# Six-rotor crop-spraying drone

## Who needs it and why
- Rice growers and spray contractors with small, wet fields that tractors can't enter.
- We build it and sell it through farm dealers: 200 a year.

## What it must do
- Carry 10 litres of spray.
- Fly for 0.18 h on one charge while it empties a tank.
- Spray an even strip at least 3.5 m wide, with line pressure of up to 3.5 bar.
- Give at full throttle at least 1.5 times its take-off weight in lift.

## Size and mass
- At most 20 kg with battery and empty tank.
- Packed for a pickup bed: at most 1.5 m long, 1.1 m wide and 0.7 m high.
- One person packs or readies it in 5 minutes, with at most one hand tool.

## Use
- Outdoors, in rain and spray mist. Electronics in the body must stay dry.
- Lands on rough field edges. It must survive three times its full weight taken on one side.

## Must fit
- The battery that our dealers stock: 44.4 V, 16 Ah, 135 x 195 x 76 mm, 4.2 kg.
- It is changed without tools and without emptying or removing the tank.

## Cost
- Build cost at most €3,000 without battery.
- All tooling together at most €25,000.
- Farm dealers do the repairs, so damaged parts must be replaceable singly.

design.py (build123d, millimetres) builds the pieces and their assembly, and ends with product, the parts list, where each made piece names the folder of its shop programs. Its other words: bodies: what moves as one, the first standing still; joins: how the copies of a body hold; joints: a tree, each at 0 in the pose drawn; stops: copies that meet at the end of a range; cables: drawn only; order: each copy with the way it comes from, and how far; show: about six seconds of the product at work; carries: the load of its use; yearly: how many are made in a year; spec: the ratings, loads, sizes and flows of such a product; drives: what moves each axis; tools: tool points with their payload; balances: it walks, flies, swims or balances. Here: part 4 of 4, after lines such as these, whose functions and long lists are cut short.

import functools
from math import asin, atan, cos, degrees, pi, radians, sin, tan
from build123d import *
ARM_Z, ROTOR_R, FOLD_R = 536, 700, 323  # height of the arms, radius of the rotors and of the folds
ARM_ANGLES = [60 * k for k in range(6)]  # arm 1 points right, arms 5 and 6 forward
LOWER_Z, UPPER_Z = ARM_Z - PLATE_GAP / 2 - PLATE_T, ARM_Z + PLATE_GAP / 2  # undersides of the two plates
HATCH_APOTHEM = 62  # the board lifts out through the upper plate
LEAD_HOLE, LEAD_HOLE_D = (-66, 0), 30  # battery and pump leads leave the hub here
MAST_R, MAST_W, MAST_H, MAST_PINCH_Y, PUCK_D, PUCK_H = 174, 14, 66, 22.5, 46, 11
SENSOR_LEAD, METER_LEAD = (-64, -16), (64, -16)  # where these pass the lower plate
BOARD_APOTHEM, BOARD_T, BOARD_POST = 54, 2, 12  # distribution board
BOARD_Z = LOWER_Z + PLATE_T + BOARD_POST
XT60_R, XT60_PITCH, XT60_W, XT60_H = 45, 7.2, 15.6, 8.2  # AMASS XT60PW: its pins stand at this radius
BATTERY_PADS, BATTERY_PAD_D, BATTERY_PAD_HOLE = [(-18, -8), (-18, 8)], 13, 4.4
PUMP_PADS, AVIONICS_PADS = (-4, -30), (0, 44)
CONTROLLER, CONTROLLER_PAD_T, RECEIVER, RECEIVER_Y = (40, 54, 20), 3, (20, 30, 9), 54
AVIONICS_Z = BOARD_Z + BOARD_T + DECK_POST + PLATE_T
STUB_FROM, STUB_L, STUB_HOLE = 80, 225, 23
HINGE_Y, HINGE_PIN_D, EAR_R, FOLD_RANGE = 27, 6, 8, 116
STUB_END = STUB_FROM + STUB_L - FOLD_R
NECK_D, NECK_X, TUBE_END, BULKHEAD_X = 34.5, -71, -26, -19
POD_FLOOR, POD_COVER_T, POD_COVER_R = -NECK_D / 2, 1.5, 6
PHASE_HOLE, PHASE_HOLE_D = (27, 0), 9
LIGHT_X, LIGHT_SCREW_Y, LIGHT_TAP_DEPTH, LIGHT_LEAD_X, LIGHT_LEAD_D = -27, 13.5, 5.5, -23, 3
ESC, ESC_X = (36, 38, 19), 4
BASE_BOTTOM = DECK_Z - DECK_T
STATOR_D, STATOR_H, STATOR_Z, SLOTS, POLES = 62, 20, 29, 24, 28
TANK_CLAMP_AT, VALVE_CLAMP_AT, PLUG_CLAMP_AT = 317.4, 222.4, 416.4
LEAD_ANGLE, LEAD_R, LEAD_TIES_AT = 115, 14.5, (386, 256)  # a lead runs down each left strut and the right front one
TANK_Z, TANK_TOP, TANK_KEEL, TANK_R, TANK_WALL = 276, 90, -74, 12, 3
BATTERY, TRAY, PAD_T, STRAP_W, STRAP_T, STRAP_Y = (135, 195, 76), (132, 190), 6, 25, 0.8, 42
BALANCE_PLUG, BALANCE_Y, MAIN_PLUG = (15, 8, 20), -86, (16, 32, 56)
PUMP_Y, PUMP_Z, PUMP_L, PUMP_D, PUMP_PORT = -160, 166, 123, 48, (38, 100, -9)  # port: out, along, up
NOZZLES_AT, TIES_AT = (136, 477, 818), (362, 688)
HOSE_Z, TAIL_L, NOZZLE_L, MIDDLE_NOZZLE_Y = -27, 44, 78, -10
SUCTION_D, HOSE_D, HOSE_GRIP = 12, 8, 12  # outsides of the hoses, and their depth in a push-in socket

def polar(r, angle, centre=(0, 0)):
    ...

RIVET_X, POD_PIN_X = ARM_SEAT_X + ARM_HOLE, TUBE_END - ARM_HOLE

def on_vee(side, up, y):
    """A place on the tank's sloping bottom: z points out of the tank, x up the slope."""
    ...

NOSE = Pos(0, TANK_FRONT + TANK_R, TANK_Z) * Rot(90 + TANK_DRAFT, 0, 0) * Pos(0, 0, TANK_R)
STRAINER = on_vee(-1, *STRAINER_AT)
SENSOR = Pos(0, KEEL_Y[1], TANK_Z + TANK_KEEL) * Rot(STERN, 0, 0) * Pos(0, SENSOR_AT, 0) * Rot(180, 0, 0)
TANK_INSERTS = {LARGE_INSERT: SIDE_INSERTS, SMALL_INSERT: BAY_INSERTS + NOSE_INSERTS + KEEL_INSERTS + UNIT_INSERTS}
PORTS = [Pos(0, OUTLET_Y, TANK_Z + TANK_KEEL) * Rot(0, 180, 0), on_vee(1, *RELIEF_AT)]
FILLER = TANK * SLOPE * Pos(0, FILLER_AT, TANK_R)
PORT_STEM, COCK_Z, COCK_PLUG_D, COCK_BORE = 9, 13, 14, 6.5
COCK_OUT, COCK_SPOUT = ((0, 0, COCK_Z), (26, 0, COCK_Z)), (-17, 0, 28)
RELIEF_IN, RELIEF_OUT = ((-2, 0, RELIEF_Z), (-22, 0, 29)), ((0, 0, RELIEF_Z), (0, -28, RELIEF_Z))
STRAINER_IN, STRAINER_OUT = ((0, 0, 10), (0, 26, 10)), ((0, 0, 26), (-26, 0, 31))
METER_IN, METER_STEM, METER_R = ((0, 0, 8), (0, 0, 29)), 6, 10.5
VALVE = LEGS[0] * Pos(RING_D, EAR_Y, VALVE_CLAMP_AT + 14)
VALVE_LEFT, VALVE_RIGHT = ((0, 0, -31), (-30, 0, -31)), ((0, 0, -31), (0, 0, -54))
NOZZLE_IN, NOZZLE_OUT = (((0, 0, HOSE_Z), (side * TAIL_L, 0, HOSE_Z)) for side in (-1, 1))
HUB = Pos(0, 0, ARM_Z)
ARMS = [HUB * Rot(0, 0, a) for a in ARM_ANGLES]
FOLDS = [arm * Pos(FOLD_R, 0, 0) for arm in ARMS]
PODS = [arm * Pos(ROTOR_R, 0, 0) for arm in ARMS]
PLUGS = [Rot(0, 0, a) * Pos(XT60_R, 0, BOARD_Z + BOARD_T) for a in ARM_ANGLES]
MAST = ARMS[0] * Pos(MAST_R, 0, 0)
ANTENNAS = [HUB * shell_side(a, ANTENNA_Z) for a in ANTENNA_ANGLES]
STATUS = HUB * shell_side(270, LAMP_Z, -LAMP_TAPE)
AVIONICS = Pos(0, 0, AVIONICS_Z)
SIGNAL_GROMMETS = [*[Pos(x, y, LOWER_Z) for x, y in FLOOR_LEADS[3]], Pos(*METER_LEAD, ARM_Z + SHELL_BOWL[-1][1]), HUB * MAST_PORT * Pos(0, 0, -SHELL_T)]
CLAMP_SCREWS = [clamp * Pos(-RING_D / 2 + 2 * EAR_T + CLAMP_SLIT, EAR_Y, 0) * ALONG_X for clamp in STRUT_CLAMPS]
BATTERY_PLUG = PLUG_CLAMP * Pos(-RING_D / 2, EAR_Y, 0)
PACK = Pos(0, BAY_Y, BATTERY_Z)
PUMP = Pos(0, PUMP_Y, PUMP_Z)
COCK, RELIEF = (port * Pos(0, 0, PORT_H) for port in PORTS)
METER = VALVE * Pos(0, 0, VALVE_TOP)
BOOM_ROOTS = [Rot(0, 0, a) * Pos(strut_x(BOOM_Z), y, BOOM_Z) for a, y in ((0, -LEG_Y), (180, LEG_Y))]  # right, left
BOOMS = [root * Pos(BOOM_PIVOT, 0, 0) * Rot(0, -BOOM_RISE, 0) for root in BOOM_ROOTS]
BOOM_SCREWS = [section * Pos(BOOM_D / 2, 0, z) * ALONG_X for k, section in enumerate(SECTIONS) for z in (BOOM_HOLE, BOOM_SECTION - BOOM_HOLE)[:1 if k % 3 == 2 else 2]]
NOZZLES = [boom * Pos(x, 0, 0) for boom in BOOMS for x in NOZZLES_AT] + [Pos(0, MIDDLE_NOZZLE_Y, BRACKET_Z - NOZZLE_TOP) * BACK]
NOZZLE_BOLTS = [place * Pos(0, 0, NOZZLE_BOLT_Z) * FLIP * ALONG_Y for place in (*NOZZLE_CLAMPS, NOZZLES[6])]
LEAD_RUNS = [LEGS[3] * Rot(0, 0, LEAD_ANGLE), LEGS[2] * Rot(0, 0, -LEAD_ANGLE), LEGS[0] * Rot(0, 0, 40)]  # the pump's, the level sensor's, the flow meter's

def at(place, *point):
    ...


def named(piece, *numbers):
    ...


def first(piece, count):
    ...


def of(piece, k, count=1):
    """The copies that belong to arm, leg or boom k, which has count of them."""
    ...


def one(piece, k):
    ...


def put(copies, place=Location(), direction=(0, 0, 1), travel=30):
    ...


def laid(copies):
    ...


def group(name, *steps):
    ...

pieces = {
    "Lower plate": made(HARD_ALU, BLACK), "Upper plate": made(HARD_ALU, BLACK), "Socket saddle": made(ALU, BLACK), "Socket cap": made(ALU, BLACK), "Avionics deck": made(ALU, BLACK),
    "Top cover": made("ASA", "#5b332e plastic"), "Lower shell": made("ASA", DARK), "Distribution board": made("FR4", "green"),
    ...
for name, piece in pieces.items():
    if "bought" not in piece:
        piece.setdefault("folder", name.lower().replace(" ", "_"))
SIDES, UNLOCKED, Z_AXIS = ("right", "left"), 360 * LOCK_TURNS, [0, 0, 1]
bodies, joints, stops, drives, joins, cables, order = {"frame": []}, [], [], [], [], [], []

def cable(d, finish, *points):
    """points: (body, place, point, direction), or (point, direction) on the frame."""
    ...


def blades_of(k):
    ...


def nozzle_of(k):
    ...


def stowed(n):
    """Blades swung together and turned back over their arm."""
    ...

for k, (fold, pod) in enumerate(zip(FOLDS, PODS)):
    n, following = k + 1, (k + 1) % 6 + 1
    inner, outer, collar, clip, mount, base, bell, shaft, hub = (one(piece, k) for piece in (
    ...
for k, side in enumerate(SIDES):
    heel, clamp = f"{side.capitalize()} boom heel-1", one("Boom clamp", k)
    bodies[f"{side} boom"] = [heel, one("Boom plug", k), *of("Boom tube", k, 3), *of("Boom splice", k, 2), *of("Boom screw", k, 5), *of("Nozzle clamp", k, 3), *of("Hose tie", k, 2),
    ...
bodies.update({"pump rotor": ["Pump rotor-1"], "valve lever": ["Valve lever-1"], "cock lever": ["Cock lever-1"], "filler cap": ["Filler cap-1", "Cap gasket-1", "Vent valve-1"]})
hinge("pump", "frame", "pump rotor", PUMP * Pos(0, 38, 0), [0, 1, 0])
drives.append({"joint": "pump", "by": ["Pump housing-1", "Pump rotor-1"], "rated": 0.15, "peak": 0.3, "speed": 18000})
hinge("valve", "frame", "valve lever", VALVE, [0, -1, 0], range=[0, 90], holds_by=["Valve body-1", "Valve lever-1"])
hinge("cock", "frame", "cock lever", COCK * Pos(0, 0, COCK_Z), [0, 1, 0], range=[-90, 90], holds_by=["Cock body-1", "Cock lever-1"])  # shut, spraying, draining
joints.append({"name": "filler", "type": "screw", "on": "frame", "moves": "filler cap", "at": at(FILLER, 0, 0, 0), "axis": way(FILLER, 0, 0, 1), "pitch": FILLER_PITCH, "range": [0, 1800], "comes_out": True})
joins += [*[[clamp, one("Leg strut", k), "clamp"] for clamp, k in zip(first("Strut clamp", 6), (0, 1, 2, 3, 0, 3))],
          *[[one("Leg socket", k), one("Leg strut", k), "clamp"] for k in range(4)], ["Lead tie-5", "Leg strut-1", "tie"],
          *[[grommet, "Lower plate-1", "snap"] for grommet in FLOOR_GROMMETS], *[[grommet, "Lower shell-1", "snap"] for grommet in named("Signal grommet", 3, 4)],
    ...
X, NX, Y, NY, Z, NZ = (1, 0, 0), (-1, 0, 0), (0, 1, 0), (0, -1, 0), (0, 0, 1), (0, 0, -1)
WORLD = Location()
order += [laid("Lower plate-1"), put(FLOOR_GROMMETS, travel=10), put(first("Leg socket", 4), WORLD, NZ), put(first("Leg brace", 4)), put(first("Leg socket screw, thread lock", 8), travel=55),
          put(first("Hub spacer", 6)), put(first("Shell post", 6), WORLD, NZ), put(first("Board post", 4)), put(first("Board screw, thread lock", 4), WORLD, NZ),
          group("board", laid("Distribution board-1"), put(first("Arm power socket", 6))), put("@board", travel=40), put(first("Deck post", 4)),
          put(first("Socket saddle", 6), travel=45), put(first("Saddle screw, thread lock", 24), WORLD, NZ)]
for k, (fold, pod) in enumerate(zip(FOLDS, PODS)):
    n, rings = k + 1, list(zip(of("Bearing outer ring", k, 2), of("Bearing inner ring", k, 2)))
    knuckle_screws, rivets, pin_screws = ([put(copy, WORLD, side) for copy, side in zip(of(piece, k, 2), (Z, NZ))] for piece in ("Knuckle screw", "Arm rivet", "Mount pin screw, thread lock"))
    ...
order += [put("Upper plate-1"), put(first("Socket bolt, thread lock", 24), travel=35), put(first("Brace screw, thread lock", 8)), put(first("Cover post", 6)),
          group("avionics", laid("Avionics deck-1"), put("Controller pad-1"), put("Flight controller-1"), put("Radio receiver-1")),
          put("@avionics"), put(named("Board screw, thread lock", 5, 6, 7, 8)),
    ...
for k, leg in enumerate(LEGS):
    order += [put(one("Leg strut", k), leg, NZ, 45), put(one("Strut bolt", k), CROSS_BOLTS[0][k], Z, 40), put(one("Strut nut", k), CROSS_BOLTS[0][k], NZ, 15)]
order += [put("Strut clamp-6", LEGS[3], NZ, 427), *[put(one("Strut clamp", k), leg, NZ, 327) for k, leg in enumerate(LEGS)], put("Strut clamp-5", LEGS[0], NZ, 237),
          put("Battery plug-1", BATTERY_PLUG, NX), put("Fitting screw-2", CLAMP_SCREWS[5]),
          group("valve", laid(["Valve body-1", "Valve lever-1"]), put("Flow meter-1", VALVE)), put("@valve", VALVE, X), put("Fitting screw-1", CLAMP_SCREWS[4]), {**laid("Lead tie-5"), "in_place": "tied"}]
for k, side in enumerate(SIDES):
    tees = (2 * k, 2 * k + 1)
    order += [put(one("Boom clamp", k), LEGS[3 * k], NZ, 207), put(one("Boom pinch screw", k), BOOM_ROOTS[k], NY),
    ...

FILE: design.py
order += [
    group("middle nozzle", laid("Nozzle hanger-1"), put(nozzle_of(6), WORLD, NY), put("Hanger bolt-1", NOZZLE_BOLTS[6], Z, 40), put("Nozzle nut-7", NOZZLE_BOLTS[6], NZ, 10)),
    group("pump", laid("Pump bracket-1"), put("Pump pad-1", WORLD, NZ), put(["Pump housing-1", "Pump rotor-1", "Pump head-1"], WORLD, NZ),
          put(first("Pump head screw", 4), WORLD, Y, 40), put(first("Pump screw", 4))),  # the pump comes with its head's screws in
    group("cap", laid("Filler cap-1"), put("Cap gasket-1", FILLER, NZ), put("Vent valve-1", FILLER, NZ)),
    group("tank", laid("Tank-1"), *[put(one(piece, k), place) for piece, places in zip(("Hanging insert", "Tank insert"), TANK_INSERTS.values()) for k, place in enumerate(places)],
          put("Filler neck-1", FILLER), *[put(copy, place) for copy, place in zip(first("Port boss", 2), PORTS)],
          put(["Cock body-1", "Cock lever-1"], COCK), put("Relief valve-1", RELIEF),
          put("Line strainer-1", STRAINER), put("Short tank screw-9", STRAINER), put("Level sensor-1", SENSOR), put("Short tank screw-10", SENSOR),
          put("Battery plate-1", travel=45), put(first("Short tank screw", 4), travel=55), put("Battery pad-1", travel=45),
          put("@pump", WORLD, NY, 210), put(named("Short tank screw", 5, 6), NOSE), put("@middle nozzle", WORLD, NZ, 70), put(named("Short tank screw", 7, 8), WORLD, NZ), put("@cap", FILLER)),
    put("@tank", WORLD, NZ, 400), *[put(one("Long tank screw", k), place) for k, place in enumerate(CLAMP_SCREWS[:4])]]
for k, (side, boom) in enumerate(zip(SIDES, BOOMS)):
    screws = iter(zip(of("Boom screw", k, 5), BOOM_SCREWS[5 * k:]))
    steps = [laid(f"{side.capitalize()} boom heel-1")]
    for j in range(3 * k, 3 * k + 3):
        steps += [put(one("Boom tube", j), boom, X, 35), put(*next(screws)), put(one("Nozzle clamp", j), boom, X, 170), put(one("Ring screw", j + 1), boom), put(one("Ring nut", j + 1), boom, NZ, 8),
                  put(nozzle_of(j), boom, NZ), put(one("Nozzle bolt", j), NOZZLE_BOLTS[j], Z, 25), put(one("Nozzle nut", j), NOZZLE_BOLTS[j], NZ, 10)]
        steps += [put(one("Boom splice", j - k), boom, X, 35), put(*next(screws))] if j % 3 < 2 else [put(one("Boom plug", k), boom, X)]
    order += [group(f"{side} boom", *steps), put(f"@{side} boom", BOOM_ROOTS[k], X), put(one("Pivot spacer", k), travel=10), put(one("Boom pivot screw", k), travel=22),
              {**laid(of("Hose tie", k, 2)), "in_place": "tied"}]
for k in range(6):
    shims = of("Pivot shim", k, 4)
    order += [group(f"propeller {k + 1}", laid(one("Propeller hub", k)), put(of("Blade wave washer", k, 2)), put(shims[0::2]), put(blades_of(k)), put(shims[1::2]),
                    put(one("Hub clamp plate", k)), put(of("Post screw, thread lock", k, 2))),
              put(f"@propeller {k + 1}"), put(of("Hub screw, thread lock", k, 4))]
# the straps lie under the battery plate from when that is screwed on, and the ties go on last, over their leads
order += [group("battery", laid("Battery-1"), put("Balance plug-1")), {"put": ["@battery"], "path": [[0, 0, 40], [0, -300, 0]]}, {**laid(first("Battery strap", 2)), "in_place": "threaded"}]

# ---------------------------------------------------------------- cables and hoses
# 44.4 V rail: the 12S pack, 68 A hovering with half a tank, 90 A with a full one and 255 A for seconds,
#   through the anti-spark plug (180 A lasting, 300 A peak; the only hard isolator) and two 8 AWG leads to the distribution board.
#   The pack's own protection board cuts a short circuit; the motors have no fuse, which could only blow in flight.
#   Motors 1 to 6: board J1 to J6 (XT60), two 12 AWG leads in each arm, the 60 A speed controller in the pod, three 16 AWG phases through the deck; 11 to 15 A hovering, 42 A peak.
#     They have no brake or encoder: each controller reads its motor's back voltage, and takes its command from flight controller outputs M1 to M6.
#   Pump: board J8, behind a 5 A fuse in a holder; its own controller takes the pulse of the flight controller's pump output in the same cable; 1.4 A.
# 5 V rail: the board's converter, behind a 1 A fuse, at J9 with the battery's divided voltage, to the flight controller, which feeds and reads the receiver,
#   the satellite puck, the status lamp, the flow meter and the level sensor. Each pod's light takes 40 mA from its speed controller's 5 V output.
# Stop: the transmitter disarms the motors and the pump; there is no button on the aircraft.
# The leads' braided sleeves over the folds, their small plugs and the pump lead's in-line plug are not drawn
RED, INK, GREY, HOSE = "red rubber", "black rubber", "#b8b8b8 plastic", "#f0c419 plastic"
HATCH_R, HATCH_Z, ESC_TOP = HATCH_APOTHEM - 6, UPPER_Z + 1 - ARM_Z, POD_FLOOR + POD_COVER_T + ESC[2]
SOCKET_HEIGHT = AVIONICS_Z - ARM_Z + CONTROLLER_PAD_T + 9
SLACK_R, SLACK_TURNS, SLACK_FROM, SLACK_LEAD = 9.5, 3, 100, 70  # loose turns in the tube give the 55 that folding draws out
for k, (arm, fold, pod) in enumerate(zip(ARMS, FOLDS, PODS)):
    body = f"arm {k + 1}"

    def down_the_arm(y, z, angle):
        slack = [(body, fold, (SLACK_FROM + SLACK_LEAD * a / 360, *polar(SLACK_R, angle + a)), (SLACK_LEAD, *polar(2 * pi * SLACK_R, angle + a + 90))) for a in range(0, 360 * SLACK_TURNS + 1, 90)]
        return [("frame", arm, (STUB_FROM + 22, y, z), X), ("frame", fold, (STUB_END - 4, y, z), X), (body, fold, (RIVET_X - 4, y, z), X), *slack,
                (body, pod, (TUBE_END - 4, y, z), X), (body, pod, (ESC_X - ESC[0] / 2, y, z), X)]

    for y, angle, colour in ((-XT60_PITCH / 2, 210, INK), (XT60_PITCH / 2, 330, RED)):
        cable(4, colour, ("frame", PLUGS[k], (23, y, XT60_H / 2), X), *down_the_arm(y, -3, angle))
    side = 1 if cos(radians(ARM_ANGLES[k])) > 0 else -1
    start = ("frame", HUB, (side * CONTROLLER[0] / 2, 19 * sin(radians(ARM_ANGLES[k])), SOCKET_HEIGHT), (side, 0, 0))
    cable(2, GREY, start, ("frame", arm, (HATCH_R, 0, HATCH_Z), (1, 0, -2)), ("frame", arm, (STUB_FROM, 0, 5), (4, 0, -1)), *down_the_arm(0, 1, 90))
    for x, y in (polar(1.75, a) for a in (60, 180, 300)):
        cable(3, INK, (body, pod, (ESC_X + 14 + x, y, ESC_TOP), Z), (body, pod, (PHASE_HOLE[0] + x, y, BASE_BOTTOM - 1), Z), (body, pod, (PHASE_HOLE[0] + x, y, STATOR_Z - 3), Z))
    for y, colour in ((-0.7, RED), (0.7, INK)):
        cable(1, colour, (body, pod, (ESC_X - ESC[0] / 2, y, -7.5), NX), (body, pod, (LIGHT_LEAD_X, y, -13), NZ), (body, pod, (LIGHT_LEAD_X, y, POD_FLOOR), NZ))
PLUG_X, PLUG_END = -MAIN_PLUG[0] / 2, MAIN_PLUG[2] / 2
PAST_THE_LEG = ([((-76, -60, 466), (-0.1, -1, -0.1)), ((-112, -92, 462), (-1, 0, -0.3))], [((-100, -25, 474), (-1, -1, 0)), ((-123, -62, 468), (-0.2, -1, -0.5))])  # one lead on each side
for (x, y), across, colour, run in zip(BATTERY_PADS, (7.5, -7.5), (RED, INK), PAST_THE_LEG):
    cable(6, colour, ((x, y, BOARD_Z), NZ), ((x, y, LOWER_Z), NZ), ((x - 23, y * 0.55, LOWER_Z - 18), (-1, 0, 0.2)), ((LEAD_HOLE[0], y * 0.45, LOWER_Z - 22), (-1, -0.2, -0.8)),
          *run, ("frame", BATTERY_PLUG, (PLUG_X, across, -PLUG_END), Z))
    cable(6, colour, ("frame", BATTERY_PLUG, (PLUG_X, across, PLUG_END), Z), ((-148, -108 - across, 359), (0.6, -1, 0.3)), ((-108, -116 - across, 371), (1, 0.4, 0)),
          ("frame", PACK, (-BATTERY[0] / 2, -80 - across, 40), X))
cable(3, GREY, ((*AVIONICS_PADS, BOARD_Z + BOARD_T), Z), ((22, 46, UPPER_Z + 4), Z), ("frame", HUB, (16, CONTROLLER[1] / 2, SOCKET_HEIGHT + 2), NY))
for x, colour in ((-1.4, INK), (0, RED), (1.4, GREY)):  # ground, 5 V and serial data
    cable(1.2, colour, ("frame", AVIONICS, (x, RECEIVER_Y - RECEIVER[1] / 2, 6), NY), ("frame", AVIONICS, (x, CONTROLLER[1] / 2, 8), NY))
for place, side in zip(ANTENNAS, (-1, 1)):
    cable(1.5, INK, ("frame", AVIONICS, (side * RECEIVER[0] / 2, RECEIVER_Y, 5), (side, 0, 0)), ("frame", HUB, (side * 21, RECEIVER_Y, HATCH_Z), NZ), ((side * 52, 38, UPPER_Z - 8), (side, -1, 0)),
          ((side * 68, 0, UPPER_Z - 5), NY), ((side * 82, -36, UPPER_Z - 8), (side, -0.5, -0.3)), ((side * 103, -52, ARM_Z - 2), (side, -1, -0.7)), ("frame", place, (0, 0, -8), Z))
cable(3, INK, ("frame", HUB, (8, -CONTROLLER[1] / 2, SOCKET_HEIGHT), NY), ("frame", HUB, (8, -HATCH_R, HATCH_Z), (0, -0.5, -1)), ((12, -85, ARM_Z + 2), NY), ("frame", STATUS, (0, 0, 0), Z))
cable(3, INK, ("frame", HUB, (CONTROLLER[0] / 2, 5.5, SOCKET_HEIGHT), X), ("frame", HUB, (HATCH_R - 2, 9, HATCH_Z), (0.5, 0.3, -1)), ("frame", HUB, (82, 30, 3), (1, 0.2, -0.3)),
      ("frame", SIGNAL_GROMMETS[3], (0, 0, -3), Z), ("frame", SIGNAL_GROMMETS[3], (0, 0, 5), Z), ("frame", HUB, (158, 40, -7), (0.4, -1, 0.6)), ("frame", MAST, (-12, 22, 12), Z), ("frame", MAST, (-4, 20.5, MAST_H), Z))
PUMP_RUN, SENSOR_RUN, METER_RUN = ([("frame", run, (LEAD_R, 0, z), NZ) for z in (PLUG_CLAMP_AT + 15, end)] for run, end in zip(LEAD_RUNS, (LEAD_TIES_AT[-1] - 5,) * 2 + (TANK_CLAMP_AT - 15,)))
cable(4, "#5a4526 plastic", ((*PUMP_PADS, BOARD_Z), NZ), ((*PUMP_PADS, LOWER_Z - 1), NZ), ((-18, -28, LOWER_Z - 14), (-1, 0.2, 0)), ((LEAD_HOLE[0] + 6, -8.5, LOWER_Z - 20), (-0.7, 0, -1)),
      ((-80, -60, 445), (-0.7, -0.9, -1)), *PUMP_RUN, ((-150, -96, 222), (1, -0.6, -0.5)), ((-85, -118, 178), (1, -0.1, -0.7)), ("frame", PUMP, (-PUMP_D / 2 + 2, 40, -8), X))
SENSOR_START, METER_START = ([("frame", HUB, (side * CONTROLLER[0] / 2, -5.5, SOCKET_HEIGHT), (side, 0, 0)), ("frame", HUB, (side * HATCH_R, -12, HATCH_Z), (side * 0.3, 0, -1)),
                              ((*hole, LOWER_Z + 5), NZ), ((*hole, LOWER_Z - 2), NZ)] for side, hole in ((-1, SENSOR_LEAD), (1, METER_LEAD)))
cable(3, INK, *SENSOR_START, ((LEAD_HOLE[0] - 6, 9, LOWER_Z - 24), (0, 0.7, -1)), ((-84, 66, 450), (-0.7, 0.9, -1)), *SENSOR_RUN,
      ("frame", on_vee(-1, 70, 84), (0, 0, 8), (-1, -0.2, 0)), ("frame", SENSOR, (-46, 0, 5), (1, 0, 0.1)), ("frame", SENSOR, (-14, 0, 5), X))
cable(3, INK, *METER_START, ((*METER_LEAD, LOWER_Z - 26), NZ), ((92, -32, 472), (1, -0.4, -0.3)), *METER_RUN, ("frame", METER, (-METER_R - 2, 0, 13), NZ))


def hose(d, start, *points):
    """From the floor of one push-in socket to that of the next; start and the last point are (body, place, port)."""
    def ends(sense, body, place, port):
        root, mouth = map(Vector, port)
        out = (mouth - root).normalized()
        return [(body, place, tuple(point), tuple(out * sense)) for point in (mouth - out * HOSE_GRIP, mouth)][::sense]

    cable(d, HOSE, *ends(1, *start), *points[:-1], *ends(-1, *points[-1]))


# hoses: sump and cock, strainer, pump, relief valve, and in a loop to the flow meter on the valve; from there to the right boom, and over the middle nozzle to the left one
PUMP_IN, PUMP_OUT = (((0, *PUMP_PORT[1:]), (side * PUMP_PORT[0], *PUMP_PORT[1:])) for side in (-1, 1))
hose(SUCTION_D, ("frame", COCK, COCK_OUT), ((-95, 32, 190), (-1, -0.5, 0.4)), ("frame", STRAINER, STRAINER_IN))
hose(SUCTION_D, ("frame", STRAINER, STRAINER_OUT), ((-86, -60, 169), (1, 0, -0.6)), ("frame", PUMP, PUMP_IN))
hose(HOSE_D, ("frame", PUMP, PUMP_OUT), ((78, -54, 163), (1, 0.25, 0.5)), ("frame", RELIEF, RELIEF_IN))
hose(HOSE_D, ("frame", RELIEF, RELIEF_OUT), ((150, 13, 227), (1, 0.1, 0.3)), ("frame", VALVE, (-3, 56, 32), (0.1, 0, 1)), ("frame", VALVE, (0, 28, 71), NY), ("frame", METER, METER_IN))
hose(HOSE_D, ("frame", VALVE, VALVE_LEFT), ((120, -18, 202), NX), ("frame", NOZZLES[6], NOZZLE_IN))
FEEDS = [[("frame", VALVE, VALVE_RIGHT), ((266, -54, 145), X)],  # each hangs slack enough for its boom to fold
         [("frame", NOZZLES[6], NOZZLE_OUT), ((-135, -50, 156), (-1, -0.5, 0)), ((-210, -86, 174), (-1, 0, 0.2))]]
for k, (side, boom) in enumerate(zip(SIDES, BOOMS)):
    body = f"{side} boom"
    hose(HOSE_D, *FEEDS[k], (body, NOZZLES[3 * k], NOZZLE_IN))
    for j, (start, tie) in enumerate(zip(NOZZLES_AT, TIES_AT), 3 * k):
        hose(HOSE_D, (body, NOZZLES[j], NOZZLE_OUT), (body, boom, ((start + tie) / 2 + 20, 0, HOSE_Z - 3), X), (body, boom, (tie, 0, HOSE_Z), X), (body, NOZZLES[j + 1], NOZZLE_IN))

ARM_NUMBERS = range(1, 7)
product = {
    "name": "Agricultural spraying hexacopter drone",
    "yearly": 200,
    "pieces": pieces, "bodies": bodies, "joins": joins, "joints": joints, "stops": stops, "drives": drives, "cables": cables, "order": order,
    "tools": [{"on": "Tank-1", "at": [0, 0, TANK_Z + TANK_KEEL], "payload_kg": 10}],
    "balances": True,
    "carries": [{"on": ["Tank-1"], "newtons": 100}],
    "show": [
        {"light": True, "seconds": 0.4},
        {"move": {**{f"rotor {n}": 1800 for n in ARM_NUMBERS}, "pump": 1800}, "seconds": 2.5, "steady": True},
        {"move": {"valve": 90, "cock": -90, **{f"lock {n}": UNLOCKED for n in ARM_NUMBERS}, **{f"clip {n}": FOLD_RANGE + 30 for n in ARM_NUMBERS},
                  **{joint: value + 1800 * joint.startswith("rotor") for n in ARM_NUMBERS for joint, value in stowed(n).items()}}, "seconds": 1.5},
        {"move": {**{f"fold {n}": 110 for n in ARM_NUMBERS}, "right boom": 90, "left boom": 90}, "seconds": 2}],
    "spec": {"grams": 16600, "volts": 44.4, "watts": 3030, "run_hours": 0.18, "use": "outdoor, wet",
             "loads": [{"on": "Motor mount-1", "newtons": 83, "way": Z_AXIS}],  # a rotor's full thrust
             "flows": [{"of": "water", "bar": 3.5, "in": at(METER * Pos(METER_IN[1]), 0, 0, -2), "out": at(VALVE * Pos(VALVE_RIGHT[1]), 0, 0, 2),
                        "open": {"valve": 0}, "shut": {"valve": 90}, "bore": 4},
                       *[{"of": "water", "bar": 0.02, "in": at(COCK, 0, 0, 2 - PORT_STEM), "out": out, "open": {"cock": angle}, "shut": {"cock": -90}, "bore": 5}
                         for out, angle in ((at(COCK * Pos(COCK_OUT[1]), -2, 0, 0), 0), (at(COCK * Pos(COCK_SPOUT), 0, 0, -2), 90))]]},
}
